We sell through specialist dealers, and they keep asking for a remote-controlled tracked slope mower. Their customers are road crews and councils with banks too steep to stand on. Plan on 300 machines a year. One pass should cut 800 mm of rough grass, with the height set from the remote anywhere between 30 and 130 mm. It has to climb, descend and cross 35 degree banks, and do at least 3 km/h on the level while mowing. The banks are often wet, so keep nominal ground pressure under 15 kPa. It lives outdoors in rain, dust and clippings.

It travels on a small trailer and works under low branches: no more than 1300 mm long, 1300 mm wide and 750 mm high, and under 300 kg. Crews work far from mains power. I want two hours of mowing, then back to work within minutes. It mustn't cut out halfway across a bank with a quarter of its fuel or charge left. Any electrics should be 24 V, to suit the dealers' chargers.

Safety matters most. Blade tips stay within the 96.5 m/s of ANSI B71.1, and the blades stand still within 5 seconds of a stop. If someone hits the stop button or the radio drops out, the machine stops and holds itself on the bank. After the button, nothing restarts until somebody resets it at the machine. Dealers do the servicing in small workshops, so blades, tracks and other wearing parts must change with ordinary hand tools.

## Design

**1. What a 35° bank demands**

I design for 250 kg. With rolling resistance at a tenth of the load, climbing takes 250 × 9.81 × (sin 35° + 0.1 cos 35°) = 1.6 kN. Across the bank, the tracks' outer edges stand 575 mm from the middle, so the centre of gravity could be 575 / tan 35° = 821 mm up. The whole machine is 637 mm high. Lengthwise the tracks bear over 670 mm, which allows 335 / tan 35° = 478 mm if the weight is centred.

**2. One rotor, between the tracks**

A deck ahead of the tracks would add about 816 mm to a 920 mm undercarriage, far over 1300 mm. Two half-width rotors would need nearly twice the speed for the same tip speed, and so a step-up drive. One 800 mm rotor sits directly on a vertical engine shaft. At 2300 rpm its tips would run at π × 0.8 × 2300 / 60 = 96.3 m/s, which leaves the governor no room to overshoot. The engine is therefore governed to 2200 rpm without load: π × 0.8 × 2200 / 60 = 92.2 m/s.

The deck is 816 mm wide between walls 824 mm apart, and the tracks run outside them. The price is a strip of about 180 mm left uncut beside a wall, and a track that rolls on uncut grass.

**3. Petrol for the blades, electricity for the tracks**

At 2200 rpm the engine's 22 N m make 5.1 kW, and two hours of that is 10.2 kWh. At 150 Wh/kg that is a 68 kg battery, too heavy to swap by hand and slow to charge. A 452 cm³ petrol engine refuels in minutes.

The engine rises with the deck, so a belt or shaft from it to the tracks would have to follow that travel. Cables follow it easily. A 28 V, 55 A alternator therefore charges two 12 V, 20 Ah batteries, which feed two 800 W gearmotors.

The engine can't give everything at once. The alternator delivers 1.54 kW and may take about 2.8 kW from the belt. In heavy grass on a steep climb the operator must slow down, and the batteries carry the peaks.

**4. Raising the deck level**

A deck hinged 700 mm from its rotor would tilt 11° over the travel, so front and back of the cut would differ by about 150 mm. Four bell cranks form a parallelogram instead. Their 150 mm arms swing 26° either side of level: 2 × 150 × sin 26° = 132 mm. The cut runs from 20 to 152 mm.

The uprights are 114 mm, so a 100 mm actuator stroke covers the swing. Deck, engine and rotor come to an estimated 86 kg: 86 × 9.81 × 150 / 114 = 1.1 kN, or 1.2 kN on a 35° climb. Each of the two actuators gives 1.5 kN, so either can hold the deck alone. Their screws lock themselves. A slot with 5 mm of lost motion at each rod keeps a lagging actuator from twisting the lift shaft.

**5. Tracks and their drive**

Rubber tracks 150 mm wide give 2450 N / (2 × 0.15 × 0.67 m²) = 12 kPa. The sprocket sits 335 mm up and the motor higher still, away from mud.

- Needed: 1.6 kN × 0.105 m / 2 = 84 N m a side.
- Given: 2.55 N m × 40 × 0.9 = 92 N m, taken as 91 rated, 180 peak. The rating is used up at about 270 kg.
- Speed: 3500 rpm on 28 V gives 88 rpm and 3.5 km/h.
- Bearings: a 2.5 kN peak on the overhung sprocket puts 2.5 × 108.5 / 54 = 5.0 kN on the outer 6205, whose static rating is 7.8 kN. In reverse the last gear's 3.8 kN (180 N m at 50 mm, 20° teeth) nearly lines up with it, and the inner one gets up to 3.8 × 79.5 / 54 + 2.5 × 54.5 / 54 = 8.1 kN: too much. It must be a stronger bearing, or the peak torque lower, and the output bearings are to be tested at peak torque in both directions.
- Holding: the spring brakes must each hold 1.9 N m at the motor, or 2.0 at 265 kg. Stopping a descent takes more, so they are rated for 3 N m, which leaves 2 × 1.0 × 40 / 0.105 m = 0.76 kN to slow the machine, and are to be tried downhill for tipping.

Each side has two 174 mm idlers and two 150 mm rollers, all on pairs of sealed 6204 bearings. The idlers slide 34 mm in slots, to tension the track and to take it off.

**6. Walls that mustn't twist**

The tracks hang outside 3 mm walls. Across a bank, side grip twists a wall by about 0.2 kN m. A 5 mm folded carrier spreads this into a 40 mm rear cross tube and a 25 mm side tube, which leads to the front cross tube. Only 5 mm separates track and carrier, so clay may pack there. That stays open: try it in wet clay, and widen the gap if the track jams.

**7. Blades that give way, and what they throw**

Two blades swing on hardened bushes under an 8 mm bar, so a blade that strikes a stone folds back. Their edges are cranked 10 mm down, below every other part of the rotor. The front skirt hangs 22 mm below its steel bow, less than the 27 mm to the tips, so it can't fold into them. The outlet leads into a steel chute that ends 150 mm behind the tips, at a rubber flap. Thrown stones and blade strikes are still to be tested, and any guard that fails made stronger.

An electromagnetic clutch lets the engine start and charge with the blades at rest. Without current its 15 N m brake stops an estimated 0.18 kg m² in 0.18 × 230 / 15 = 2.8 s.

**8. Fuel on the tilt**

The tank holds 6.2 litres over a V-shaped floor with a central outlet. At 35° across, it feeds down to 1.3 litres.

**9. One stop chain**

The stop button opens the contactor's coil circuit. That cuts the drives, closes the brakes, releases the blade clutch and grounds the ignition. The controller's enable input lies on the same circuit, so the stop also works downhill, when the motors generate. Only the key switch resets it. On radio loss the controller stops the drives and closes the brakes; the engine board must also release the clutch, which isn't laid down yet.

Motor leads run in 18 mm conduit, actuator leads in 12 mm. Cables to the deck hang in loops between the bulkhead and the deck's rear rib, and the fuel hose loops to the same rib from the tank.

**Making 300 a year**

- Walls, carriers, deck and covers: S235, laser cut and folded or rolled, without dedicated tooling. Bends stay simple, and precise holes are drilled afterwards.
- Frame tubes and tie bars: sawn square tube.
- Wheels: sand-cast ductile iron, with turned bearing seats.
- Pins, axles and sprocket hubs: turned C45. Lift bushes: phosphor bronze.
- Sprockets: 12 mm wear plate, laser cut, with no hardening.
- Blades: 42CrMo4, hardened and ground.
- Bought: engine, clutch, alternator, gearmotors, actuators, tracks, batteries, controller and radio.

**Putting it together and servicing it**

1. Weld and coat frame, deck, tank and lift parts.
2. Fit wheels with slack tensioners, then tank, gearmotors and sprockets.
3. Fit cranks, tie bars and actuators.
4. Build up the deck with alternator, engine, belt, clutch and blade bar. Raise it into the frame and pin it.
5. Lever on the tracks and tension them.
6. Fit electrics, then batteries. Test every stop, then close the covers.

The blade bar comes off by four bolts from below, and the blades then unbolt from it. The belt comes out through a hatch under the deck once blade bar and clutch are off. Two jack screws tension it.

**Check against the request**

- 800 mm cut: width met, by the tip circle. Power for rough grass isn't shown: a fully loaded alternator leaves the blades 5.1 - 2.8 = 2.3 kW. Try it at 3 km/h; if it stalls, the engine must be larger.
- Cutting height 30 to 130 mm: met, 20 to 152 mm.
- 35° banks: drive torque not shown, even with the slowing named above: 265 kg takes 89 of the rated 91 N m, on an assumed rolling resistance. Measure pull and motor heat; if they fall short, fit stronger gearmotors. Wet grip: missed until a test shows enough. Stability and the engine's lubrication at that tilt: to be tested, with an engine whose maker allows 35°. To stay put it needs a grip above tan 35° = 0.70, and to climb, with the rolling resistance, 0.70 + 0.1 = 0.80; if the wet tracks give less than 0.80, they must get steel spikes and be tested again with them.
- 3 km/h while mowing: blade power not shown, as above; the drive reaches 3.5 km/h. On batteries alone it is just under 3.
- Ground pressure: met, 12 kPa.
- Size: met, 1146 × 1162 × 637 mm, with the key in the fuel cap.
- Mass under 300 kg: met at the 250 kg design figure, though the parts add up to an estimated 265 kg. Weigh the first machine, because the drive has room only to 270 kg.
- Two hours: about 2.5 at an assumed 2.4 litres an hour, or 2.0 if it all goes across a 35° bank; to be tested. Refuelling takes minutes.
- Running across a bank at a quarter tank: met, down to 21%. At a quarter of the charge: to be tested.
- 24 V: met.
- Tip speed: met, 92.2 m/s at 2200 rpm without load. At 2300 rpm it would be 96.3 m/s, or 96.4 with the play at the blade pivots, only about 2 rpm from the limit, and any overshoot of the governor would miss it. The lower setting costs some power, 5.1 kW instead of 5.3, and leaves about 100 rpm for overshoot when the blades come out of heavy grass. That overshoot is to be tested, and the no-load speed on every machine.
- Blades still in 5 s: 2.8 s calculated at 2200 rpm, to be tested.
- Stop and holding on button or radio loss: provided, except for the blades on radio loss; to be tested on a bank.
- Reset at the machine: met, by key.
- Hand-tool service: met for blades, belt and tracks, and by exchange parts for wheel bearings and lift bushes. These are pressed in and can't be changed singly with hand tools, so dealers get wheels, cranks and lift shaft with them already fitted, which bolt or pin in.
- Outdoor use: coated steel, sealed bearings and a drained electrics box; to be tested.

**Open points**

- Holding up its release: every test and change named above.
- Steel spikes, if the wet tracks grip below 0.80: their length, number and fixing in the tread have to be worked out. The model has none.

design.py (build123d, millimetres) builds the pieces and their assembly, and ends with product, the parts list, where each made piece names the folder of its shop programs. Its other words: bodies: what moves as one, the first standing still; joins: how the copies of a body hold; joints: a tree, each at 0 in the pose drawn; loops: pins that close a linkage; couples: gears, screws, belts and cables; rolls: how it runs on the floor; cables: drawn only; order: each copy with the way it comes from, and how far; show: about six seconds of the product at work; along: threaded on before the wire is fixed; yearly: how many are made in a year; spec: the ratings, loads, sizes and flows of such a product; drives: what moves each axis; tools: tool points with their payload. Part 1 of 5:

FILE: design.py
"""Remote-controlled tracked slope mower. The nose points to -y, the machine's left to +x."""
from math import acos, asin, atan2, cos, degrees, dist, pi, radians, sin, sqrt, tan

from build123d import *


SIDES = (1, -1)  # left, right
CLEAR = {3: 3.4, 4: 4.5, 5: 5.5, 6: 6.6, 8: 9, 10: 11, 12: 13}  # clearance holes, by thread
CLINCH_HOLE = {4: 5.4, 5: 6.4, 6: 8.7}
WASHER = {6: (6.4, 12, 1.6), 8: (8.4, 16, 1.6), 10: (10.5, 20, 2), 12: (13, 24, 2.5)}  # ISO 7089
HEX_FLATS = {4: 7, 6: 10, 8: 13, 10: 16, 12: 18, 22: 27}

# ---- Body
HALF_W, WALL_T = 415, 3
INSIDE = HALF_W - WALL_T
NOSE_Y, NOSE_Z, NOSE_R = -550, 280, 50
RAIL_Z, RAIL_END_Y, RAIL, TUBE_WALL = 586, 185, 30, 2
HOOD_Y, HOOD_SLOPE = -270, 20
BROW_Z = RAIL_Z - (HOOD_Y - NOSE_Y) * tan(radians(HOOD_SLOPE))
BOX_Y, BOX_Z, BOX_EDGE_Y, TAIL_Y, TAIL_Z = 332, 545, 448, 505, 462
FLOOR_Z = 300
RAIL_DROP = degrees(atan2(RAIL_Z - BOX_Z, BOX_Y - RAIL_END_Y))
RAIL_START_Y = HOOD_Y - 2
RAIL_LENGTH = RAIL_END_Y - RAIL / 2 * tan(radians(RAIL_DROP / 2)) - RAIL_START_Y
REAR_RAIL_LENGTH = (BOX_Y - RAIL_START_Y - RAIL_LENGTH) / cos(radians(RAIL_DROP))
SILL_Z, KEEL_Z = 262, 182
REAR_TUBE, REAR_TUBE_WALL = 40, 3
REAR_TUBE_Y, REAR_TUBE_Z = BOX_Y + 4 + REAR_TUBE / 2, FLOOR_Z - REAR_TUBE / 2  # its axis
FRONT_TUBE_Y, FRONT_TUBE_Z = NOSE_Y + 4 + RAIL, NOSE_Z + 4  # its rear face and underside
SIDE_TUBE, SIDE_TUBE_WALL, SIDE_TUBE_Z, SIDE_TUBE_END = 25, 3, 310, 95  # takes the carrier's twist to the front tube
SHEET_T, SHEET_R, FLANGE = 2, 2, 32  # hood, box and covers
SCREW_INSET, COVER_HOLE = 18, 7
COVER_PLAY, LIP_GAP = 0.7, 1  # between a cover and each wall; between the lid and the tray's lip
COVER_HALF = INSIDE - COVER_PLAY
PEG_D, PEG_L, PEG_NOTCH, HOOD_PEG, LID_PEG_Z = 8, 8, 8.6, (95, 26), 342  # the covers hang on pegs inside the walls while their screws are started
WALL_HOLES = (((-531, 294), 8), ((322, 416), 6))  # the first vents the front tube
DRAIN_D, DRAINS = 8, [(s * 402, 488) for s in SIDES]  # in the box floor's rear corners
DRAIN_NOTCH = (10, 6, 10)  # its front corners are cut through the bend and left open, and drain ahead of the rear tube
WINDOWS = (
    ((-512, 352, 14), (-180, 352, 6), (-194, 386, 10), (-162, 486, 6), (-365, 486, 40), (-512, 446, 18)),
    ((-290, 516, 2), (-100, 516, 10), (-100, 550, 12), (-185, 550, 30)),
    ((80, 520, 8), (235, 520, 3), (190, 550, 20), (80, 550, 12)),
)
HOOD_SCREW_S, NOSE_SCREW_Z = (50, 140, 230), (340, 400)  # down the slope; on the nose
VENT_S, VENT_GAP, VENT_PITCH, VENT_W, VENT_COUNT = 131, 18, 11, 6, 9
VENT_OUTER, VENT_INNER, VENT_STEP = 361, 148, 5
CROSS_REACH, CROSS_START, CROSS_PITCH, CROSS_W = 69, 25, 14, 6.5
LAMP_X, LAMP_Z, LAMP_W, LAMP_H, LAMP_D = 296, 350, 128, 66, 24
LAMP_GASKET, LAMP_GAP = 3, 2  # foam, free and squeezed
LAMP_SCREWS = [(x, y) for x in (-78, 78) for y in (-19, 19)]
GUARD_T, GUARD_W, GUARD_EAR, GUARD_HOLE, GUARD_PITCH = 1.5, 52, 14, 1.6, 3.4
LID_SCREW_X, LID_SCREW_Y = (-267, -89, 89, 267), 350
LID_SIDE_SCREWS = [(y, BOX_Z - SCREW_INSET) for y in (382, 426)] + [(TAIL_Y - SCREW_INSET, z) for z in (365, 435)]
STOP_AT, SOCKET_AT, PANEL_HOLE = (393, 472), (400, 424), 22.3  # IEC 60947-5-1 panel hole
FAN_AT, FAN, FAN_T, FAN_HOLES = (415, 360), 80, 25, 71.5  # 80 mm case fan
FAN_SCREWS = [(u * FAN_HOLES / 2, v * FAN_HOLES / 2) for u in SIDES for v in SIDES]
BEACON_X, BEACON_Y, BEACON_Z, BEACON_SCREW_Z, BEACON_T = -140, 540, 455, 425, 3
AERIAL_AT, REAR_AERIAL_X, STUD_L = (420, 475), -205, 18  # one in the right wall, one upright behind the box
KEY_AT, TAIL_LEAD_Z = (440, 425), BEACON_SCREW_Z - 35  # key switch in the right wall; the leads of beacon and rear aerial
TIE_MOUNTS = ((256, 477), (307, 485))  # inside the right wall
TIE_Y, LOOSE_TIE_Y = (-118, 150), -240  # cable ties on the left rail, and on the right one

# ---- Undercarriage
TRACK_X, TRACK_W, LINKS = 500, 150, 36  # rubber track 150 x 60 x 36
WHEEL_R, CARCASS_R, PITCH_R, TREAD_R, AXLE_Z = 87, 97, 105, 112, 125
WHEEL_Y = (-365, -165, 35, 305)  # idler, two rollers, idler
ROLLER_R = 75
ROLLER_Z = AXLE_Z - WHEEL_R + ROLLER_R
SPROCKET_Y, SPROCKET_Z, TEETH, TOOTH_R, SPROCKET_T = 190, 335, 11, 100, 12
RIM_W, WHEEL_HUB_W, WHEEL_HUB_D, WHEEL_WEB, WHEEL_BORE = 30, 50, 62, 6, 41
BEARING_D, BEARING_OD, BEARING_W = 20, 47, 14  # 6204
SEAT_Z, SEAT_D = WHEEL_HUB_W / 2 - BEARING_W, BEARING_OD - 0.025  # N7: the outer ring turns
AXLE_L, AXLE_COLLAR, AXLE_BORE, SLEEVE_D = 90, 26, 12.5, 28  # the gap between the cheeks; a hollow axle on a through bolt
WHEEL_PLAY = 0.4  # at each cheek, until the bolt draws them in
AXLE_END, INNER_SEAT_D = AXLE_L / 2 - WHEEL_PLAY - 0.6, BEARING_D - 0.01  # short of the sleeves and g6: the bolt clamps the inner rings through the sleeves
SLEEVE_L, SLEEVE_BORE, SLEEVE_LEAD_IN = (AXLE_L - WHEEL_HUB_W) / 2 - WHEEL_PLAY, BEARING_D + 0.5, 1
PLATE_T, PLATE_R = 5, 6  # carriers and their fittings
CARRIER_X, CARRIER_Z, CHEEK_R = TRACK_X + AXLE_L / 2 + PLATE_T, 168, 32
CHEEK_X = TRACK_X - AXLE_L / 2 - PLATE_T
SLOT_OUT, SLOT_IN = 12, 22  # an idler's travel, to tension the track and to take it off
WHEEL_SLOT_W, ROLLER_SLOT, IDLER_SLOT = 40, 124, 166
UPSTAND_Y, UPSTAND_Z = (-295, 290), 335
HEEL_LAP, HEEL_R, HEEL_HOLE = 5, 6, 28  # the upstand's heel backs the wall over the rear tube's end, and is welded round its edge and inside its hole
GUSSET_Y, GUSSET_W, GUSSET_H = (-248, -35, 110, 200), 48, 95
CROSS_PLATE_Y, CROSS_PLATE_H = (-248, -60, 180), 63  # between the cheeks
YOKE_LEG, YOKE_W, ROD_OFFSET, LUG_AT, LUG_H, ROD_L, ROD_D = 29, 28, 18, 80, 31, 100, 12
ROD_SEAT = ROD_D + 0.2

# ---- Gearmotors
GEAR_LINE, GEAR_SHAFTS = 125, (0, 66, 122, 172)  # the case's slant; shafts from the output
GEAR_STAGES = ((50, 16), (42, 14), (40.5, 9.5))  # pitch radii of wheel and pinion, 40 to 1 in all
MOTOR_Y = SPROCKET_Y + GEAR_SHAFTS[-1] * cos(radians(GEAR_LINE))
MOTOR_Z = SPROCKET_Z + GEAR_SHAFTS[-1] * sin(radians(GEAR_LINE))
MOTOR_X, MOTOR_FLATS, MOTOR_L, COVER_L = 305, 148, 70, 45
ADAPTOR_T, ADAPTOR_BOLT_R = 8, 66
DRIVE_BOLT_R, DRIVE_NOSE = 48, 62
OUTPUT_D, OUTPUT_KEY = 25, 8  # DIN 6885 key 8 x 7
HUB_X, HUB_L, HUB_D, HUB_FLANGE_D, HUB_FLANGE_T, HUB_BOLT_R, HUB_BOLTS = 462, 44, 48, 88, 12, 34, 5
HUB_KEYWAY, HUB_BOLT_START = OUTPUT_D / 2 + 3.3, 180 / HUB_BOLTS
END_WASHER_D, END_WASHER_T = 40, 8
STAY_T, STAY_R = 4, 4
STAY_X, STAY_Y, STAY_Z = MOTOR_X + ADAPTOR_T, (-42, 37), (428, 517)
STAY_BOLTS = [(MOTOR_Y - ADAPTOR_BOLT_R * cos(radians(20)), MOTOR_Z + k * ADAPTOR_BOLT_R * sin(radians(20))) for k in SIDES]

# ---- Deck lift: a parallelogram of four bell cranks, drawn fully raised
PIVOT_Y, PIVOT_Z = (-445, -75), 288
ARM, UPRIGHT, LIFT_ANGLE = 150, 114, 26
CRANK_X, CRANK_T = 349, 8
CRANK_HUB_D, SPIGOT_D, SPIGOT_L = 40, 36, 10  # the hub's spigot passes through the crank and into the lift tube
PIVOT_D, PIVOT_BUSH_D, PIVOT_BUSH_L, BUSH_FLANGE, PLAY = 20, 26, 22, 2, 0.5
PIN_D, PIN_BUSH_D, PIN_HEAD, CLIP_GROOVE, RUNNING = 12, 16, 18, 10, 0.1  # DIN 6799 clip
PIN_HOLE = PIN_D + 0.2
PIVOT_FLATS, PIVOT_HEAD, END_THREAD = 32, 5.5, 22  # the pivots' hexagon heads leave the lift shaft 1 of play at each wall
THRUST_D, THRUST_T = 36, 6  # between a rear crank and the wall
CRANK_HUB_L = INSIDE - THRUST_T - PLAY - BUSH_FLANGE - CRANK_X
CRANK_PIN_L = INSIDE - CRANK_X + SPIGOT_L + BUSH_FLANGE + PLAY
LIFT_TUBE_D, LIFT_TUBE_WALL = 42.4, 3
TIE, TIE_END = 25, 22
TIE_X = CRANK_X + CRANK_T + BUSH_FLANGE + PLAY + TIE / 2
LUG_T, LUG_PLAY, LUG_TAB = 6, 1.5, 30  # two lugs fork each crank, and stand with their tabs in the deck plate
LUG_X, OUTER_LUG_X = CRANK_X - BUSH_FLANGE - LUG_PLAY - LUG_T, CRANK_X + CRANK_T + LUG_PLAY
DECK_PIN_Y = [y + ARM * cos(radians(LIFT_ANGLE)) for y in PIVOT_Y]
DECK_PIN_Z = PIVOT_Z + ARM * sin(radians(LIFT_ANGLE))
TIE_PIN_Y = [y - UPRIGHT * sin(radians(LIFT_ANGLE)) for y in PIVOT_Y]
TIE_Z = PIVOT_Z + UPRIGHT * cos(radians(LIFT_ANGLE))
DECK_PIN_GRIP, TIE_PIN_GRIP = OUTER_LUG_X + LUG_T - LUG_X + PLAY, CRANK_T + BUSH_FLANGE + 2 * PLAY + TIE
ACTUATOR_Y, ACTUATOR_Z, ACTUATOR_L, STROKE, EYE_W = -115, 455, 320, 100, 24
EYE_Y = ACTUATOR_Y - ACTUATOR_L
LOST_MOTION = 5  # the deck's weight holds each post against its rod's pin; an actuator that lags or is short idles in this slot
TAIL_W, SHOULDER_L, SHOULDER_THREAD = 22, 60, 16  # the actuator's tail turns on an ISO 7379 shoulder screw
ACTUATOR_SLEEVE, ACTUATOR_SLEEVE_L = (PIN_D + 0.5, 20), INSIDE - TIE_X - TAIL_W / 2 - PLAY

# ---- Deck, engine and rotor
CUT, ENGINE_Y, TIP_GAP = 800, -100, 5
ENGINE_RPM = 2200  # governed, without load: the blade tips run at 92 m/s, which leaves 100 rpm of overshoot within the 96.5 of ANSI B71.1
DECK_Z, DECK_T, RIM_Z = 235, 3, 145
DECK_R = CUT / 2 + TIP_GAP + DECK_T
RIM_FRONT, OUTLET_ANGLE, OUTLET_H = 268, 44, 45  # straight sides; rear discharge
CHUTE_HALF, CHUTE_END, CHUTE_MOUTH = 163, 550, (280, 35)  # a chute carries the outlet 150 behind the tips and turns it down
FLAP_W, FLAP_BOLTS = 310, range(-130, 131, 65)  # the rubber flap over the chute's mouth
BOW_Y, BOW_R, BOW_ANGLE = 85, 612, 82
BOW_H = 72  # 22 of the skirt hang free, 27 ahead of the tips, so it can't be folded into them
SKIRT_T, SKIRT_H, SKIRT_ANGLE, SKIRT_SLITS, SLIT_H = 5, 94, 78, (-27, -15, 7, 27), 56
STRIP_H, SKIRT_BOLT_Z, SKIRT_HOLE = 32, 216, 7
SKIRT_BOLTS = range(-36, 37, 6)  # degrees along the bow
PAD_T, PAD_W, PAD_Y, PLATE_EAR_Y = 6, 280, (-205, 330), 205
BELT_OPENING, HATCH_LAP, HATCH_BORE = (82, 46), 28, 54  # radii under the two pulleys; a screwed hatch closes the opening from below
RIB_Y, RIB_T, RIB_H, REAR_RIB_H, RIB_END_H = (-290, 48), 6, 67, 85, 45  # from lug to lug
ANCHORS, ANCHOR_Z = {8: (168, 191, 214), 12: (243, 285)}, 305  # keyholes in the rear rib, whose grommets hold the deck's cables and hose
ENGINE_Z, ENGINE_BOLT_R, SPACER_D = 280, 127, 28  # four M10 on a 10 inch circle
ENGINE_BOLTS = [(u * ENGINE_BOLT_R / sqrt(2), v * ENGINE_BOLT_R / sqrt(2)) for u in SIDES for v in SIDES]
SPACER_L = ENGINE_Z - DECK_Z - PAD_T
ALTERNATOR_AT, ALTERNATOR_Z, ALTERNATOR_EAR = 244, 277, 80  # behind the crankshaft
BELT_SLACK, BELT_TAKE_UP = 20, 16  # the alternator's travel, to fit the belt and to tension it
SLIDE_T, SLIDE_HALF, SLIDE_Y, SLIDE_BOLT_X, SLIDE_BOLT_Y = 4, 100, (-50, 60), 126, (-16, 28)  # its bracket
TONGUE_HALF, TONGUE_Y, JACK_TAB_Y, JACK_Z, JACK_L = 74, -162, -69, 19, 55  # the bracket's belt cover and jack screws
CRANKSHAFT_D, CRANKSHAFT_KEY, CENTRE_BOLT = 25.4, 6.35, 11.11  # 1 inch shaft, 1/4 inch key, 7/16-20 UNF
CRANKSHAFT_KEYWAY = (CRANKSHAFT_D + CRANKSHAFT_KEY) / 2 + 0.2
PULLEY_Z, PULLEY_W, PULLEY_D, PULLEY_HUB_D, SMALL_PULLEY_D = 246, 26, 140, 48, 63
BELT_W, BELT_H, GROOVE_ANGLE, GROOVE_DEPTH = 13, 8, 38, 12  # A section
BELT_GUARD_R, BELT_GUARD_H, BELT_GUARD_LEG = BELT_OPENING[0] + 1, 31, 278
BELT_TAPER = degrees(asin((BELT_OPENING[0] - BELT_OPENING[1]) / ALTERNATOR_AT))
PROBE_HOLE, PROBE_AT = 8, (110, 16)  # a rod through the guard tries the belt's tension
BLADE_Z, BLADE_T, BLADE_W, BLADE_PIVOT, BLADE_BEVEL = 152, 5, 50, 250, 30
BLADE_TIP = CUT / 2 - BLADE_PIVOT
BLADE_STEP, STEP_AT, STEP_ANGLE, BLADE_R = 10, 28, 15, 15  # the edge is cranked down, so that nothing rigid hangs as low
BLADE_EDGE, EDGE_LEAD, WING, WING_ANGLE, BLADE_BLEND = 80, 10, 22, 22, 8
BLADE_BUSH_D, BLADE_BUSH_FLATS, BLADE_BUSH_HEAD, BLADE_BUSH_PILOT, BLADE_BOLT = 24, 36, 5, 18, 10
BAR_Z, BAR_T, BAR_W, BAR_END_R = BLADE_Z + BLADE_STEP + BLADE_T + PLAY, 8, 110, 32
CLUTCH_L, CLUTCH_PILOT, CLUTCH_BOLT_R, CLUTCH_THREAD = 59, (56, 6), 42, 16  # the blade clutch's sleeve and hub
TORQUE_PIN_X, CLUTCH_SOCKET_X, CLUTCH_SOCKET_HOLE = 97, 122, 20
CENTRE_BOLT_L = 44.45  # 1 3/4 inch
MUFFLER_AT, MUFFLER, MUFFLER_PORT_X = (-173, -185, 80), (70, 150, 110), -10
PIPE_D, PIPE_WALL, PIPE_R, PIPE_RUNS, PIPE_JOG = 25, 1.5, 50, (66, 482, 150), (-97, -128)  # the tail pipe: its three runs along y, and its shift in x and z
PIPE_FLANGE_T, PIPE_SCREW, PIPE_STAY_Y, PIPE_STAY_Z, PIPE_STAY_SCREWS = 5, 25, 400, (-45, -5), (-22, -44)
PIPE_STAY_T = 1.5  # the stay gives as the hot pipe grows
COVER_W, COVER_Y, COVER_Z, COVER_FOOT = 300, (72, 222), 480, 28
COVER_BOLTS = [(s * (COVER_W / 2 + 16), y) for s in SIDES for y in (95, 200)]

# ---- Tank and electrics
TANK_W, TANK_Y, TANK_Z, TANK_T = 596, (250, 316), (420, BOX_Z), 1.5  # 6 litres
SUMP_W, SUMP_Z = 60, 340  # the floor falls to a central outlet, which still feeds from a fifth of a tank at 35 degrees
TANK_MID_Y, TANK_MID_Z = sum(TANK_Y) / 2, sum(TANK_Z) / 2
TANK_BOLTS = [(s * (TANK_W / 2 - 16), TANK_MID_Z + k * 40) for s in SIDES for k in SIDES]
NECK_D, NECK_BORE, NECK_H, NECK_THREAD, NECK_SPIGOT, NECK_FOOT = 52, 38, 32, 48, 44, 58
GAUGE_X, GAUGE_HOLE, GAUGE_SCREW, GAUGE_T = -229, 28, 29, 3
GAUGE_SCREWS = [(s * GAUGE_SCREW, 0) for s in SIDES]
GAUGE_GASKET, GAUGE_GAP = 2, 1.6  # NBR, free and squeezed
BOSS_T, BOSS_THREAD, BOSS_DRILL = 12, 7.2, 9.6  # inside the tank, so that the gauge's screws end blind
OUTLET_D, OUTLET_SPIGOT, OUTLET_L, TAP_THREAD, TAP_PITCH = 20, 16, 12, 10, 1.25  # M10 x 1.25 for the fuel tap
BATTERY = (181, 77, 167)  # 12 V 20 Ah block
FOAM, FOAM_GAP = (30, 70, 6), 4  # pads, free and squeezed
BATTERY_X, STOP_LEG, STOP_L = (BATTERY[0] + FOAM_GAP) / 2, 22, 40
STRAP_W, STRAP_TAB, STRAP_SCREW = 30, 26, 16
STRAP_DEPTH, STRAP_H = BATTERY[1] + FOAM_GAP, BATTERY[2] + FOAM_GAP
CONTROLLER_AT, CONTROLLER = (-300, 430), (170, 120, 55)
CONTROLLER_SCREWS = [(u * (CONTROLLER[0] / 2 + 9), v * 40) for u in SIDES for v in SIDES]
CONTACTOR_AT, START_RELAY_AT, FUSE_BOX_AT, FOOT_SCREW = (-15, 472), (70, 472), (155, 466), 34
CONTACTOR, START_RELAY, FUSE_BOX, STUD_X, STUD_H = (46, 46, 62), (46, 40, 24), (52, 64, 38), 13, 10
BOARD, BOARD_T, BOARD_AT, STANDOFF = (80, 96), 1.6, ((245, 436), (335, 436)), 25  # above the tray's lip
BOARD_HOLES = [(u * (BOARD[0] / 2 - 5), v * (BOARD[1] / 2 - 5)) for u in SIDES for v in SIDES]
BOARD_SUPPLY, BOARD_OUTPUTS, BOARD_SIGNAL = (-20, -40), ((1, -40), (19, -40)), (20.5, 41)  # keyed plugs
GROMMET_HOLE = {18: 26, 12: 20, 8: 14, 5: 12}  # by the cable that the grommet grips
GROMMETS = {18: ((355, 485), (-355, 485)), 12: ((385, 430), (-385, 430), (300, 345)), 8: ((215, 345), (240, 345), (265, 345)), 5: ((395, 462), (-395, 462))}  # in the bulkhead
LEAD_HOLE = GROMMET_HOLE[5]
MOTOR_SOCKET, LEAD_SOCKET, CLUTCH_SOCKET, SOCKET_L, PLUG_L = 24, 16, 12, 8, 22  # threads of the keyed round connectors

HOOD_PLANE = Plane((0, HOOD_Y, RAIL_Z), (1, 0, 0), (0, -sin(radians(HOOD_SLOPE)), cos(radians(HOOD_SLOPE))))
NOSE_PLANE = Plane((0, NOSE_Y, 0), (1, 0, 0), (0, -1, 0))
TAIL_PLANE = Plane((0, TAIL_Y, 0), (-1, 0, 0), (0, 1, 0))
HOOD_SCREWS = [tuple(HOOD_PLANE.from_local_coords((0, -s, -SCREW_INSET)))[1:] for s in HOOD_SCREW_S] + [(NOSE_Y + SCREW_INSET, z) for z in NOSE_SCREW_Z]
PEGS = [tuple(HOOD_PLANE.from_local_coords((0, -HOOD_PEG[0], -HOOD_PEG[1])))[1:], (TAIL_Y - SCREW_INSET, LID_PEG_Z)]
DRIVE_BOLTS = [(SPROCKET_Y + DRIVE_BOLT_R * cos(radians(GEAR_LINE + a)), SPROCKET_Z + DRIVE_BOLT_R * sin(radians(GEAR_LINE + a))) for a in (45, 135, 225, 315)]
FLOOR_SCREWS = [(CONTROLLER_AT[0] + u, CONTROLLER_AT[1] + v) for u, v in CONTROLLER_SCREWS] + [(x + k * FOOT_SCREW, y) for x, y in (CONTACTOR_AT, START_RELAY_AT, FUSE_BOX_AT) for k in SIDES]
STANDOFFS = [(x + u, y + v) for x, y in BOARD_AT for u, v in BOARD_HOLES]
STRAP_FOOT_Y, STRAP_TAB_Z = BOX_Y + SHEET_T + STRAP_DEPTH + STRAP_SCREW, FLOOR_Z + SHEET_T + STRAP_H + STRAP_SCREW
ON_BASE = (Align.CENTER, Align.CENTER, Align.MIN)
UNDER_BASE = (Align.CENTER, Align.CENTER, Align.MAX)


# ---- Sketches that many pieces share
def outline(corners, plane=Plane.XY):
    """A polygon; a corner's third number is its radius."""
    points = [c[:2] for c in corners]
    area = sum(a[0] * b[1] - a[1] * b[0] for a, b in zip(points, points[1:] + points[:1]))
    with BuildSketch(plane) as sketch:
        Polygon(*(points if area > 0 else points[::-1]), align=None)
        for corner in corners:
            if len(corner) > 2 and corner[2]:
                fillet(sketch.vertices().sort_by_distance((*corner[:2], 0))[0], corner[2])
    return sketch.sketch


def folded(path, t, r, plane):
    """The section of a bent sheet: one face follows the path, and the metal lies to its left. A corner's third number is its own inner radius."""
    ways = [(Vector(b[:2]) - Vector(a[:2])).normalized() for a, b in zip(path, path[1:])]
    near, far = [], []
    for point, before, after in zip(path, ways[:1] + ways, ways + ways[-1:]):
        turn, inner = before.cross(after).Z, point[2] if len(point) > 2 else r
        shift = Vector(-before.Y - after.Y, before.X + after.X) * (t / (1 + before.dot(after)))
        radii = (0, 0) if abs(turn) < 1e-6 else (inner + t, inner) if turn > 0 else (inner, inner + t)
        near.append((*point[:2], radii[0]))
        far.append((point[0] + shift.X, point[1] + shift.Y, radii[1]))
    return outline(near + far[::-1], plane)


def half_section(corners):
    """(radius, z) corners of a round piece."""
    return outline(corners, Plane.XZ)


def circles(centres, d, plane=Plane.XY):
    with BuildSketch(plane) as sketch:
        with Locations(*centres):
            Circle(d / 2)
    return sketch.sketch


def polar(r, count, start):
    return [(r * cos(radians(start + 360 * k / count)), r * sin(radians(start + 360 * k / count))) for k in range(count)]


def link_shape(a, radius_a, b, radius_b, plane=Plane.XY):
    """Two circles and the tangents between them."""
    along, spread = atan2(b[1] - a[1], b[0] - a[0]), acos((radius_a - radius_b) / dist(a, b))
    on = lambda centre, radius, angle: (centre[0] + radius * cos(along + angle), centre[1] + radius * sin(along + angle))
    with BuildSketch(plane) as sketch:
        with BuildLine():
            ThreePointArc(on(a, radius_a, spread), on(a, radius_a, pi), on(a, radius_a, -spread))
            Line(on(a, radius_a, -spread), on(b, radius_b, -spread))
            ThreePointArc(on(b, radius_b, -spread), on(b, radius_b, 0), on(b, radius_b, spread))
            Line(on(b, radius_b, spread), on(a, radius_a, spread))
        make_face()
    return sketch.sketch


def ring(bore, outside, length):
    with BuildPart() as part:
        Cylinder(outside / 2, length, align=ON_BASE)
        Cylinder(bore / 2, length, align=ON_BASE, mode=Mode.SUBTRACT)
    return part.part


def square_tube(size, wall, length, start=0.0, end=0.0):
    """Along x from 0; start and end tilt the cuts about y."""
    with BuildPart() as part:
        with BuildSketch(Plane.YZ.offset(-size)):
            RectangleRounded(size, size, wall + 1)
            RectangleRounded(size - 2 * wall, size - 2 * wall, 1, mode=Mode.SUBTRACT)
        extrude(amount=length + 2 * size)
        split(bisect_by=Plane((0, 0, 0), z_dir=(1, 0, -tan(radians(start)))), keep=Keep.TOP)
        split(bisect_by=Plane((length, 0, 0), z_dir=(1, 0, -tan(radians(end)))), keep=Keep.BOTTOM)
    return part.part


def side_flanges(plane, y0, y1):
    """For a panel between the walls whose outer face is the plane: the reliefs to cut, and the two flanges from y0 to y1."""
    across = Plane(plane.from_local_coords((0, y1, 0)), plane.x_dir, -plane.y_dir)
    with BuildPart() as reliefs:
        with Locations(plane):
            with Locations(*[(s * COVER_HALF, (y0 + y1) / 2) for s in SIDES]):
                Box(2 * (SHEET_R + 1.5 * SHEET_T), y1 - y0 + 2 * SHEET_T, 4 * SHEET_T)
    with BuildPart() as flanges:
        extrude(folded([(COVER_HALF, -FLANGE), (COVER_HALF, 0), (-COVER_HALF, 0), (-COVER_HALF, -FLANGE)], SHEET_T, SHEET_R, across), y1 - y0, dir=across.z_dir)
    return reliefs.part, flanges.part


def peg_notch(peg, slope):
    """Across the machine: a notch that rests on the peg, and opens downward, square to the slope."""
    with BuildSketch(Plane.YZ) as sketch:
        with Locations(Pos(*peg) * Rot(0, 0, slope)):
            with Locations((0, (PEG_D - FLANGE) / 2)):
                SlotOverall(FLANGE, PEG_NOTCH, rotation=90)
    return sketch.sketch


# ---- Frame
def side_wall(left):
    """Flat: x is the machine's y, y its z."""
    with BuildPart() as part:
        extrude(outline([
            (NOSE_Y, NOSE_Z), (NOSE_Y + 8, NOSE_Z), (NOSE_Y + 10, SILL_Z, 8), (-372, SILL_Z, 6), (-345, KEEL_Z, 10), (UPSTAND_Y[1] + 10, KEEL_Z, 10),
            (385, 255, 10), (TAIL_Y, FLOOR_Z - 5, 10), (TAIL_Y, TAIL_Z, 4), (BOX_EDGE_Y, BOX_Z, 4), (BOX_Y, BOX_Z), (RAIL_END_Y, RAIL_Z),
            (HOOD_Y, RAIL_Z), (NOSE_Y, BROW_Z, NOSE_R)]), WALL_T)
        for window in WINDOWS:
            extrude(outline(window), WALL_T, mode=Mode.SUBTRACT)
        with BuildSketch():
            with Locations(*HOOD_SCREWS, *LID_SIDE_SCREWS):
                Circle(COVER_HOLE / 2)
            with Locations(*[(y, PIVOT_Z) for y in PIVOT_Y], (ACTUATOR_Y, ACTUATOR_Z)):
                Circle(12.3 / 2)
            with Locations(*DRIVE_BOLTS):
                Circle(CLEAR[10] / 2)
            with Locations((SPROCKET_Y, SPROCKET_Z)):
                Circle(DRIVE_NOSE / 2 + 0.3)
            for at, d in WALL_HOLES:
                with Locations(at):
                    Circle(d / 2)
            with Locations(FAN_AT):  # on the right, the filtered air outlet
                Circle(FAN / 2 - 2)
                with Locations(*FAN_SCREWS):
                    Circle(CLEAR[4] / 2)
            with Locations(*([STOP_AT, SOCKET_AT] if left else [KEY_AT])):
                Circle(PANEL_HOLE / 2)
            if not left:
                with Locations(AERIAL_AT):
                    Circle(CLEAR[12] / 2)
        extrude(amount=WALL_T, mode=Mode.SUBTRACT)
    return part.part


def make_left_wall():
    return side_wall(True)


def make_right_wall():
    return side_wall(False)


def make_rail():
    return square_tube(RAIL, TUBE_WALL, RAIL_LENGTH, end=RAIL_DROP / 2)


def make_rear_rail():
    return square_tube(RAIL, TUBE_WALL, REAR_RAIL_LENGTH, -RAIL_DROP / 2, -RAIL_DROP)


def make_front_tube():
    return square_tube(RAIL, TUBE_WALL, 2 * INSIDE)


def make_rear_tube():
    return square_tube(REAR_TUBE, REAR_TUBE_WALL, 2 * INSIDE)


SIDE_TUBE_LENGTH = SIDE_TUBE_END - FRONT_TUBE_Y - PLATE_T


def make_side_tube():
    return square_tube(SIDE_TUBE, SIDE_TUBE_WALL, SIDE_TUBE_LENGTH)


def make_corner_plate():
    """From the wall inward and from the front tube's underside up; it caps the side tube."""
    top = SIDE_TUBE_Z + SIDE_TUBE + 5 - FRONT_TUBE_Z
    with BuildPart() as part:
        extrude(outline([(0, 0), (70, 0), (70, RAIL - 4), (SIDE_TUBE + 5, top), (0, top)]), PLATE_T / 2, both=True)
    return part.part


def cheek_shape(plane):
    """The upright face of a carrier: round ends, slots for the idlers and holes for the rollers."""
    front, rear = WHEEL_Y[0], WHEEL_Y[-1]
    with BuildSketch(plane) as sketch:
        with Locations(((front + rear) / 2, AXLE_Z)):
            SlotCenterToCenter(rear - front + 2 * SLOT_OUT, 2 * CHEEK_R)
        with Locations((front + (SLOT_IN - SLOT_OUT) / 2, AXLE_Z), (rear - (SLOT_IN - SLOT_OUT) / 2, AXLE_Z)):
            SlotCenterToCenter(SLOT_IN + SLOT_OUT, CLEAR[12], mode=Mode.SUBTRACT)
        with Locations(*[(y, ROLLER_Z) for y in WHEEL_Y[1:-1]]):
            Circle(CLEAR[12] / 2, mode=Mode.SUBTRACT)
    return sketch.sketch


def make_left_carrier():
    """A Z: upstand on the wall, web over the wheels, outer cheek."""
    front, rear = WHEEL_Y[0], WHEEL_Y[-1]
    knee, web = AXLE_Z + CHEEK_R - 1, CARRIER_Z - PLATE_T
    foot, heel = CARRIER_Z + PLATE_R, REAR_TUBE_Y + REAR_TUBE / 2 + HEEL_LAP
    with BuildPart() as part:
        extrude(folded([(CHEEK_X - 8, web), (CARRIER_X - PLATE_T, web), (CARRIER_X - PLATE_T, knee)], PLATE_T, PLATE_R, Plane.XZ.offset(-rear)), rear - front, dir=(0, -1, 0))
        extrude(folded([(HALF_W, foot + 1), (HALF_W, web), (CHEEK_X, web)], PLATE_T, PLATE_R, Plane.XZ.offset(-UPSTAND_Y[1])), UPSTAND_Y[1] - UPSTAND_Y[0], dir=(0, -1, 0))
        extrude(cheek_shape(Plane.YZ.offset(CARRIER_X - PLATE_T)), PLATE_T)
        extrude(outline([
            (UPSTAND_Y[0], foot), (UPSTAND_Y[1], foot), (UPSTAND_Y[1], KEEL_Z, HEEL_R), (heel, FLOOR_Z - REAR_TUBE, HEEL_R), (heel, FLOOR_Z + HEEL_LAP, HEEL_R),
            (SPROCKET_Y + 50, SPROCKET_Z + 70, 20), (SPROCKET_Y - 60, SPROCKET_Z + 70, 20),
            (SPROCKET_Y - 130, UPSTAND_Z, 20), (UPSTAND_Y[0], UPSTAND_Z, 6)], Plane.YZ.offset(HALF_W)), PLATE_T)
        with BuildSketch(Plane.YZ.offset(HALF_W)):
            with Locations((SPROCKET_Y, SPROCKET_Z)):
                Circle(DRIVE_NOSE / 2 + 0.3)
            with Locations(*DRIVE_BOLTS):
                Circle(CLEAR[10] / 2)
            with Locations((PIVOT_Y[1], PIVOT_Z)):
                Circle(CLEAR[12] / 2)
            with Locations((REAR_TUBE_Y, REAR_TUBE_Z)):
                Circle(HEEL_HOLE / 2)
        extrude(amount=PLATE_T, mode=Mode.SUBTRACT)
        with BuildSketch(Plane.XY.offset(web)):
            with Locations(*[(TRACK_X, y) for y in WHEEL_Y[1:-1]]):
                RectangleRounded(WHEEL_SLOT_W, ROLLER_SLOT, 8)
            with Locations((TRACK_X, front + SLOT_IN), (TRACK_X, rear - SLOT_IN)):
                RectangleRounded(WHEEL_SLOT_W, IDLER_SLOT, 8)
        extrude(amount=PLATE_T, mode=Mode.SUBTRACT)
    return part.part


def make_right_carrier():
    return mirror(make_left_carrier(), Plane.YZ)


def make_inner_cheek():
    with BuildPart() as part:
        extrude(cheek_shape(Plane.XY), PLATE_T)
        extrude(outline([(WHEEL_Y[0], AXLE_Z + CHEEK_R), (WHEEL_Y[-1], AXLE_Z + CHEEK_R), (WHEEL_Y[-1], CARRIER_Z - PLATE_T), (WHEEL_Y[0], CARRIER_Z - PLATE_T)]), PLATE_T)
    return part.part


def make_gusset():
    with BuildPart() as part:
        extrude(outline([(8, 0), (GUSSET_W, 0), (GUSSET_W, 6), (6, GUSSET_H), (0, GUSSET_H), (0, 8)]), PLATE_T / 2, both=True)
    return part.part


def make_cross_plate():
    """Hangs from the carrier's web, and sets the width between the cheeks."""
    half, corner = AXLE_L / 2, PLATE_R + 1
    with BuildPart() as part:
        extrude(outline([(-half, -CROSS_PLATE_H), (half, -CROSS_PLATE_H), (half, -corner), (half - corner, 0), (corner - half, 0), (-half, -corner)]), PLATE_T / 2, both=True)
    return part.part


def make_tension_lug():
    with BuildPart() as part:
        extrude(outline([(-YOKE_W / 2, 0), (YOKE_W / 2, 0), (YOKE_W / 2, LUG_H, 8), (-YOKE_W / 2, LUG_H, 8)]), PLATE_T)
        extrude(circles([(0, ROD_OFFSET)], CLEAR[ROD_D]), PLATE_T, mode=Mode.SUBTRACT)
    return part.part


def make_actuator_bracket():
    """About the actuator's pin, z toward the wall. It carries the pin's inner end on a level leg, which takes the thrust edgewise."""
    drop, wall, half, foot = 20, INSIDE - TIE_X, 18, 42
    face = -TAIL_W / 2 - PLAY - PLATE_T
    with BuildPart() as part:
        extrude(folded([(-drop - PLATE_T, wall), (-drop - PLATE_T, face), (16, face)], PLATE_T, PLATE_R, Plane.YZ), half, both=True)
        flare = [(half, wall - 18), (half + 6, wall - 11), (foot, wall - 8), (foot, wall)]
        extrude(outline(flare + [(-x, z) for x, z in flare[::-1]], Plane.XZ.offset(drop)), PLATE_T)
        extrude(circles([(0, 0)], PIN_HOLE), -TAIL_W, mode=Mode.SUBTRACT)
    return part.part


def make_motor_stay():
    y0, y1 = STAY_Y
    z0, z1 = STAY_Z
    with BuildPart() as part:
        extrude(folded([(STAY_X, z0 + 12), (STAY_X, z0), (INSIDE, z0)], STAY_T, STAY_R, Plane.XZ.offset(-y1)), y1 - y0, dir=(0, -1, 0))
        extrude(outline([(y0, z0 + 10), (y1, z0 + 10), (y1, z1, 6), (y0, z1, 6)], Plane.YZ.offset(STAY_X)), STAY_T)
        with BuildSketch(Plane.YZ.offset(STAY_X)):
            with Locations((y0 + 34, z1 - 22)):
                RectangleRounded(48, 22, 4)
            with Locations(*STAY_BOLTS, (y0 + 14, z0 + 38), (y0 + 44, z0 + 38)):
                Circle(CLEAR[6] / 2)
        extrude(amount=STAY_T, mode=Mode.SUBTRACT)
    return part.part


def make_box_tray():
    """Bulkhead and floor of the electrics box."""
    top, rear = BOX_Z - SHEET_T, TAIL_Y - SHEET_T - LIP_GAP
    with BuildPart() as part:
        extrude(folded([(BOX_Y + 30, top), (BOX_Y, top), (BOX_Y, FLOOR_Z), (rear, FLOOR_Z), (rear, FLOOR_Z + 20)], SHEET_T, SHEET_R, Plane.YZ), INSIDE, both=True)
        with BuildSketch(Plane.XZ.offset(-BOX_Y)):
            for d, centres in GROMMETS.items():
                with Locations(*centres):
                    Circle(GROMMET_HOLE[d] / 2)
            with Locations(*TANK_BOLTS):
                Circle(COVER_HOLE / 2)
            with Locations(*[(s * BATTERY_X, STRAP_TAB_Z) for s in SIDES]):
                Circle(CLINCH_HOLE[6] / 2)
        extrude(amount=-SHEET_T, mode=Mode.SUBTRACT)
        with BuildSketch(Plane.XY.offset(FLOOR_Z)):
            with Locations(*FLOOR_SCREWS):
                Circle(CLINCH_HOLE[5] / 2)
            with Locations(*[(s * BATTERY_X, STRAP_FOOT_Y) for s in SIDES]):
                Circle(CLINCH_HOLE[6] / 2)
            with Locations(*STANDOFFS):
                Circle(4.2 / 2)
            with Locations(*DRAINS):
                Circle(DRAIN_D / 2)
        extrude(amount=SHEET_T, mode=Mode.SUBTRACT)
        with Locations(*[(s * INSIDE, BOX_Y, FLOOR_Z) for s in SIDES]):
            Box(*(2 * size for size in DRAIN_NOTCH), mode=Mode.SUBTRACT)
        extrude(circles([(x, LID_SCREW_Y) for x in LID_SCREW_X], CLINCH_HOLE[6], Plane.XY.offset(top)), -SHEET_T, mode=Mode.SUBTRACT)
    return part.part


# ---- Covers
def cross_slot(k, u, v):
    """The X has three slots an arm, at 45 degrees; their outer ends run along the slope."""
    edges = (k * CROSS_PITCH - CROSS_W / 2, k * CROSS_PITCH + CROSS_W / 2)
    slot = [((CROSS_START - e) / sqrt(2), (CROSS_START + e) / sqrt(2)) for e in edges] + [(CROSS_REACH, CROSS_REACH + e * sqrt(2)) for e in edges[::-1]]
    return outline([(u * x, v * y) for x, y in slot])


def make_hood():
    """Its nose flanges stand on the front tube, and those of the slope hang on the pegs."""
    on_slope = lambda s, depth=0: tuple(HOOD_PLANE.from_local_coords((0, -s, -depth)))[1:]
    nose = [(NOSE_Y, BROW_Z, NOSE_R - SHEET_T), (NOSE_Y, NOSE_Z)]
    with BuildPart() as part:
        extrude(folded([on_slope(SHEET_R + SHEET_T), *nose], SHEET_T, SHEET_R, Plane.YZ), COVER_HALF, both=True)
        extrude(folded([on_slope(0, 18), on_slope(0), on_slope(10)], SHEET_T, SHEET_R, Plane.YZ), INSIDE - RAIL - 4, both=True)
        for plane, y0, y1 in ((HOOD_PLANE, -HOOD_SCREW_S[-1] - 16, -HOOD_SCREW_S[0] + 22), (NOSE_PLANE, FRONT_TUBE_Z + RAIL, NOSE_SCREW_Z[1] + 28)):
            reliefs, flanges = side_flanges(plane, y0, y1)
            add(reliefs, mode=Mode.SUBTRACT)
            add(flanges)
        with BuildSketch(HOOD_PLANE):
            with Locations((0, -VENT_S)):
                for row in range(VENT_COUNT):
                    inner = VENT_INNER + row * VENT_STEP
                    with GridLocations(VENT_OUTER + inner, 2 * (VENT_GAP + row * VENT_PITCH), 2, 2):
                        RectangleRounded(VENT_OUTER - inner, VENT_W, 1.5)
                Rectangle(22, VENT_W)
                Rectangle(VENT_W, 22)
                add([cross_slot(k, u, v) for k in (-1, 0, 1) for u in SIDES for v in SIDES])
        extrude(amount=-SHEET_T, mode=Mode.SUBTRACT)
        with BuildSketch(NOSE_PLANE):
            with Locations(*[(s * LAMP_X, LAMP_Z) for s in SIDES]):
                Circle(LEAD_HOLE / 2)
                with Locations(*LAMP_SCREWS):
                    Circle(CLINCH_HOLE[5] / 2)
        extrude(amount=-SHEET_T, mode=Mode.SUBTRACT)
        extrude(circles(HOOD_SCREWS, CLINCH_HOLE[6], Plane.YZ), HALF_W, both=True, mode=Mode.SUBTRACT)
        extrude(peg_notch(PEGS[0], HOOD_SLOPE), HALF_W, both=True, mode=Mode.SUBTRACT)
    return part.part


def make_box_lid():
    """It lies on the bulkhead's flange, and its tail flanges hang on the pegs."""
    with BuildPart() as part:
        extrude(folded([(TAIL_Y, FLOOR_Z), (TAIL_Y, TAIL_Z), (BOX_EDGE_Y, BOX_Z), (BOX_Y + 3, BOX_Z)], SHEET_T, SHEET_R, Plane.YZ), COVER_HALF, both=True)
        for plane, y0, y1 in ((Plane.XY.offset(BOX_Z), LID_SIDE_SCREWS[0][0] - 14, LID_SIDE_SCREWS[1][0] + 12), (TAIL_PLANE, LID_PEG_Z - PEG_D, LID_SIDE_SCREWS[3][1] + 15)):
            reliefs, flanges = side_flanges(plane, y0, y1)
            add(reliefs, mode=Mode.SUBTRACT)
            add(flanges)
        extrude(circles(LID_SIDE_SCREWS, CLINCH_HOLE[6], Plane.YZ), HALF_W, both=True, mode=Mode.SUBTRACT)
        extrude(peg_notch(PEGS[1], 0), HALF_W, both=True, mode=Mode.SUBTRACT)
        extrude(circles([(x, LID_SCREW_Y) for x in LID_SCREW_X], COVER_HOLE, Plane.XY.offset(BOX_Z)), -SHEET_T, mode=Mode.SUBTRACT)
        with BuildSketch(TAIL_PLANE):  # for the beacon and the rear aerial
            with Locations(*[(-BEACON_X + k * 18, BEACON_SCREW_Z) for k in SIDES]):
                Circle(CLINCH_HOLE[6] / 2)
            with Locations((-BEACON_X, TAIL_LEAD_Z), (-REAR_AERIAL_X, TAIL_LEAD_Z)):
                Circle(LEAD_HOLE / 2)
        extrude(amount=-SHEET_T, mode=Mode.SUBTRACT)
    return part.part


def make_lamp_guard():
    """A bow-tie strap with perforated legs, which holds the lamp to the nose by four ears."""
    leg, foot, half = LAMP_W / 2 + 1.5, LAMP_SCREWS[-1][0] + 7, GUARD_W / 2
    with BuildPart() as part:
        extrude(folded([(-foot, 0), (-leg, 0), (-leg, LAMP_D), (leg, LAMP_D), (leg, 0), (foot, 0)], GUARD_T, GUARD_T, Plane.XZ), half, both=True)
        face = Plane.XY.offset(LAMP_D)
        for k in SIDES:
            extrude(outline([(-50, k * half), (-16, k * 11, 6), (16, k * 11, 6), (50, k * half)], face), GUARD_T, mode=Mode.SUBTRACT)
            extrude(outline([(k * 18, -6, 2), (k * 50, -half + 5, 3), (k * 59, -half + 5, 2), (k * 59, half - 5, 2), (k * 50, half - 5, 3), (k * 18, 6, 2)], face), GUARD_T, mode=Mode.SUBTRACT)
        with BuildSketch(face):
            with GridLocations(0, 5.5, 1, 3):
                SlotOverall(26, 2.5)
        extrude(amount=GUARD_T, mode=Mode.SUBTRACT)
        with BuildSketch(Plane.YZ):
            with Locations((0, (LAMP_D + GUARD_T) / 2)):
                with GridLocations(GUARD_PITCH, GUARD_PITCH, 11, 3):
                    Circle(GUARD_HOLE / 2)
        extrude(amount=foot, both=True, mode=Mode.SUBTRACT)
        with BuildSketch():
            with GridLocations(2 * foot, 0, 2, 1):
                RectangleRounded(2 * (foot - leg - 4 * GUARD_T), GUARD_W - 2 * GUARD_EAR, 4)
        extrude(amount=GUARD_T, mode=Mode.SUBTRACT)
        fillet([edge for edge in part.edges().filter_by(Axis.Z) if abs(abs(edge.center().X) - foot) < 0.01], GUARD_EAR / 2 - 1)
        extrude(circles(LAMP_SCREWS, CLEAR[5]), GUARD_T, mode=Mode.SUBTRACT)
    return part.part


def make_beacon_bracket():
    """About the beacon; it carries the rear aerial too."""
    aerial = REAR_AERIAL_X - BEACON_X
    with BuildPart() as part:
        section = folded([(BEACON_Y + 30, BEACON_Z), (TAIL_Y, BEACON_Z), (TAIL_Y, BEACON_SCREW_Z - 12)], BEACON_T, BEACON_T, Plane.YZ.offset(30))
        extrude(section, 52 - aerial, dir=(-1, 0, 0))
        extrude(circles([(0, BEACON_Y), (aerial, BEACON_Y)], CLEAR[12], Plane.XY.offset(BEACON_Z)), -BEACON_T, mode=Mode.SUBTRACT)
        extrude(circles([(k * 18, BEACON_SCREW_Z) for k in SIDES], CLEAR[6], TAIL_PLANE), BEACON_T, mode=Mode.SUBTRACT)
    return part.part


def make_battery_strap():
    """From the corner of bulkhead and floor."""
    depth, height = STRAP_DEPTH, STRAP_H
    with BuildPart() as part:
        extrude(folded([(0, height + STRAP_TAB), (0, height), (depth, height), (depth, 0), (depth + STRAP_TAB, 0)], SHEET_T, SHEET_R, Plane.YZ), STRAP_W / 2, both=True)
        extrude(circles([(0, depth + STRAP_SCREW)], COVER_HOLE), SHEET_T, mode=Mode.SUBTRACT)
        extrude(circles([(0, height + STRAP_SCREW)], COVER_HOLE, Plane.XZ), -SHEET_T, mode=Mode.SUBTRACT)
    return part.part


def make_battery_stop():
    with BuildPart() as part:
        extrude(folded([(0, STOP_LEG), (0, 0), (STOP_LEG, 0)], SHEET_T, SHEET_R, Plane.XZ), STOP_L / 2, both=True)
    return part.part


def make_alternator_cover():
    half, height = COVER_W / 2 - SHEET_T, COVER_Z - DECK_Z - SHEET_T
    foot, (y0, y1) = COVER_W / 2 + COVER_FOOT, COVER_Y
    with BuildPart() as part:
        extrude(folded([(-foot, 0), (-half, 0), (-half, height), (half, height), (half, 0), (foot, 0)], SHEET_T, SHEET_R, Plane.XZ.offset(-y1)), y1 - y0, dir=(0, -1, 0))
        with BuildSketch(Plane.YZ):
            with Locations(((y0 + y1) / 2, height - 85)):
                with GridLocations(62, 16, 2, 7):
                    SlotOverall(50, 7)
        extrude(amount=foot, both=True, mode=Mode.SUBTRACT)
        extrude(circles(COVER_BOLTS, CLEAR[6]), SHEET_T, mode=Mode.SUBTRACT)
    return part.part


# ---- Tank
TANK_KEEL = [(-TANK_W / 2, TANK_Z[0]), (-SUMP_W / 2, SUMP_Z), (SUMP_W / 2, SUMP_Z), (TANK_W / 2, TANK_Z[0])]

def make_tank_front():
    (y0, y1), (z0, z1) = TANK_Y, TANK_Z
    with BuildPart() as part:
        extrude(folded([(y1, z1), (y0, z1), (y0, z0)], TANK_T, TANK_T, Plane.YZ), TANK_W / 2, both=True)
        extrude(outline(TANK_KEEL, Plane.XZ.offset(-y0)), TANK_T, dir=(0, 1, 0))
        with BuildSketch(Plane.XY.offset(z1)):
            with Locations((0, TANK_MID_Y)):
                Circle(NECK_SPIGOT / 2 + 0.15)
            with Locations((GAUGE_X, TANK_MID_Y)):
                Circle(GAUGE_HOLE / 2)
                with Locations(*GAUGE_SCREWS):
                    Circle(CLEAR[5] / 2)
        extrude(amount=-TANK_T, mode=Mode.SUBTRACT)
    return part.part


def make_tank_back():
    top = TANK_Z[1] - TANK_T
    with BuildPart() as part:
        extrude(outline([*TANK_KEEL, (TANK_W / 2, top), (-TANK_W / 2, top)], Plane.XZ.offset(-TANK_Y[1])), TANK_T, dir=(0, -1, 0))
    return part.part


def make_tank_floor():
    with BuildPart() as part:
        extrude(folded(TANK_KEEL, TANK_T, TANK_T, Plane.XZ.offset(-TANK_MID_Y)), (TANK_Y[1] - TANK_Y[0]) / 2 - TANK_T, both=True)
        extrude(circles([(0, TANK_MID_Y)], OUTLET_SPIGOT + 0.3, Plane.XY.offset(SUMP_Z)), TANK_T, mode=Mode.SUBTRACT)
    return part.part


def make_tank_end():
    """From the tank's front edge at half its height; its foot lies on the bulkhead."""
    depth = BOX_Y - TANK_Y[0]
    with BuildPart() as part:
        extrude(folded([(SHEET_T, 0), (SHEET_T, depth), (-30, depth)], SHEET_T, SHEET_R, Plane.XY), (TANK_Z[1] - TANK_Z[0]) / 2, both=True)
        extrude(circles([(x - TANK_W / 2, z - TANK_MID_Z) for x, z in TANK_BOLTS[:2]], CLINCH_HOLE[6], Plane.XZ.offset(-depth)), SHEET_T, mode=Mode.SUBTRACT)
    return part.part


def gauge_flange(t, screw_hole=CLEAR[5]):
    with BuildPart() as part:
        for screw in GAUGE_SCREWS:
            extrude(link_shape((0, 0), 26, screw, 10), t)
        Cylinder(GAUGE_HOLE / 2, t, align=ON_BASE, mode=Mode.SUBTRACT)
        if screw_hole:
            extrude(circles(GAUGE_SCREWS, screw_hole), t, mode=Mode.SUBTRACT)
    return part.part


def make_gauge_boss():
    with BuildPart() as part:
        add(gauge_flange(BOSS_T, None))
        with Locations(*[(x, y, BOSS_T) for x, y in GAUGE_SCREWS]):
            Cylinder(2.5, BOSS_THREAD, align=UNDER_BASE, mode=Mode.SUBTRACT)
            Cylinder(2.1, BOSS_DRILL, align=UNDER_BASE, mode=Mode.SUBTRACT)
    return part.part


NECK_PROFILE = [(NECK_SPIGOT / 2, -3), (NECK_SPIGOT / 2, 0), (NECK_FOOT / 2, 0), (NECK_FOOT / 2, 1.5), (NECK_D / 2, 3.5), (NECK_D / 2, NECK_H - 16), (NECK_THREAD / 2 - 1.5, NECK_H - 16),
                (NECK_THREAD / 2 - 1.5, NECK_H - 12), (NECK_THREAD / 2, NECK_H - 12), (NECK_THREAD / 2, NECK_H - 1.5), (NECK_THREAD / 2 - 1.5, NECK_H)]


def make_filler_neck():
    with BuildPart() as part:
        revolve(half_section([(NECK_BORE / 2, -3), *NECK_PROFILE, (NECK_BORE / 2, NECK_H)]), Axis.Z)
    return part.part


OUTLET_PROFILE = [(OUTLET_SPIGOT / 2, -TANK_T), (OUTLET_SPIGOT / 2, 0), (OUTLET_D / 2, 0), (OUTLET_D / 2, OUTLET_L)]


def make_tank_outlet():  # a boss for the fuel tap
    with BuildPart() as part:
        revolve(half_section([(TAP_THREAD / 2, -TANK_T), *OUTLET_PROFILE, (TAP_THREAD / 2, OUTLET_L)]), Axis.Z)
    return part.part


# ---- Wheels, tensioners and sprockets
def wheel_dish(r):
    return [(WHEEL_HUB_D / 2, WHEEL_HUB_W / 2), (WHEEL_HUB_D / 2 + 1.5, WHEEL_WEB / 2, 5), (r - 9, WHEEL_WEB / 2, 5), (r - 8, RIM_W / 2)]


def dished_wheel(r):
    seat = SEAT_D / 2
    upper = [(WHEEL_BORE / 2, SEAT_Z), (seat, SEAT_Z), (seat, WHEEL_HUB_W / 2 - 0.5), (seat + 0.5, WHEEL_HUB_W / 2), *wheel_dish(r), (r - 1.5, RIM_W / 2), (r, RIM_W / 2 - 1.5)]
    with BuildPart() as part:
        revolve(half_section(upper + [(c[0], -c[1], *c[2:]) for c in upper[::-1]]), Axis.Z)
    return part.part


def make_idler_wheel():
    return dished_wheel(WHEEL_R)


def make_roller_wheel():
    return dished_wheel(ROLLER_R)


AXLE_PROFILE = [(AXLE_COLLAR / 2, SEAT_Z), (INNER_SEAT_D / 2, SEAT_Z), (INNER_SEAT_D / 2, AXLE_END - 1), (INNER_SEAT_D / 2 - 1, AXLE_END)]


def tapped_end(z, way):
    """(radius, z) corners of the M12 hole in an end face at z, from its mouth to the drill's point."""
    return [(6, z), (6, z + way * END_THREAD), (5.1, z + way * END_THREAD), (5.1, z + way * (END_THREAD + 5)), (0, z + way * (END_THREAD + 8))]


def make_axle():
    upper = AXLE_PROFILE + [(AXLE_BORE / 2, AXLE_END)]
    with BuildPart() as part:
        revolve(half_section(upper + [(r, -z) for r, z in upper[::-1]]), Axis.Z)
    return part.part


def make_axle_sleeve():
    with BuildPart() as part:
        add(ring(SLEEVE_BORE, SLEEVE_D, SLEEVE_L))
        chamfer(part.faces().sort_by(Axis.Z)[-1].outer_wire().edges(), SLEEVE_LEAD_IN)
    return part.part


def make_tension_yoke():
    with BuildPart() as part:
        extrude(folded([(-15, 0), (YOKE_LEG, 0), (YOKE_LEG, LUG_H)], PLATE_T, PLATE_T, Plane.XZ), YOKE_W / 2, both=True)
        extrude(circles([(0, 0)], CLEAR[12]), PLATE_T, mode=Mode.SUBTRACT)
        extrude(circles([(0, ROD_OFFSET)], ROD_SEAT, Plane.YZ.offset(YOKE_LEG)), -PLATE_T, mode=Mode.SUBTRACT)
    return part.part


def make_sprocket():
    with BuildPart() as part:
        with BuildSketch():
            Circle(WHEEL_R)
            with PolarLocations(0, TEETH):
                add(outline([(WHEEL_R - 3, -14), (TOOTH_R, -6, 5), (TOOTH_R, 6, 5), (WHEEL_R - 3, 14)]))
            with PolarLocations(0, HUB_BOLTS):
                add(outline([(47, -13, 6), (64, -28, 6), (73, 0, 50), (64, 28, 6), (47, 13, 6)]), mode=Mode.SUBTRACT)
            Circle(HUB_D / 2 + 0.15, mode=Mode.SUBTRACT)
            with PolarLocations(HUB_BOLT_R, HUB_BOLTS, HUB_BOLT_START):
                Circle(CLEAR[8] / 2, mode=Mode.SUBTRACT)
        extrude(amount=SPROCKET_T)
    return part.part


HUB_FACE = HUB_L - SPROCKET_T
HUB_PROFILE = [(HUB_D / 2 - 1, 0), (HUB_D / 2, 1), (HUB_D / 2, HUB_FACE - HUB_FLANGE_T), (HUB_FLANGE_D / 2, HUB_FACE - HUB_FLANGE_T), (HUB_FLANGE_D / 2, HUB_FACE),
               (HUB_D / 2, HUB_FACE), (HUB_D / 2, HUB_L - 1), (HUB_D / 2 - 1, HUB_L)]
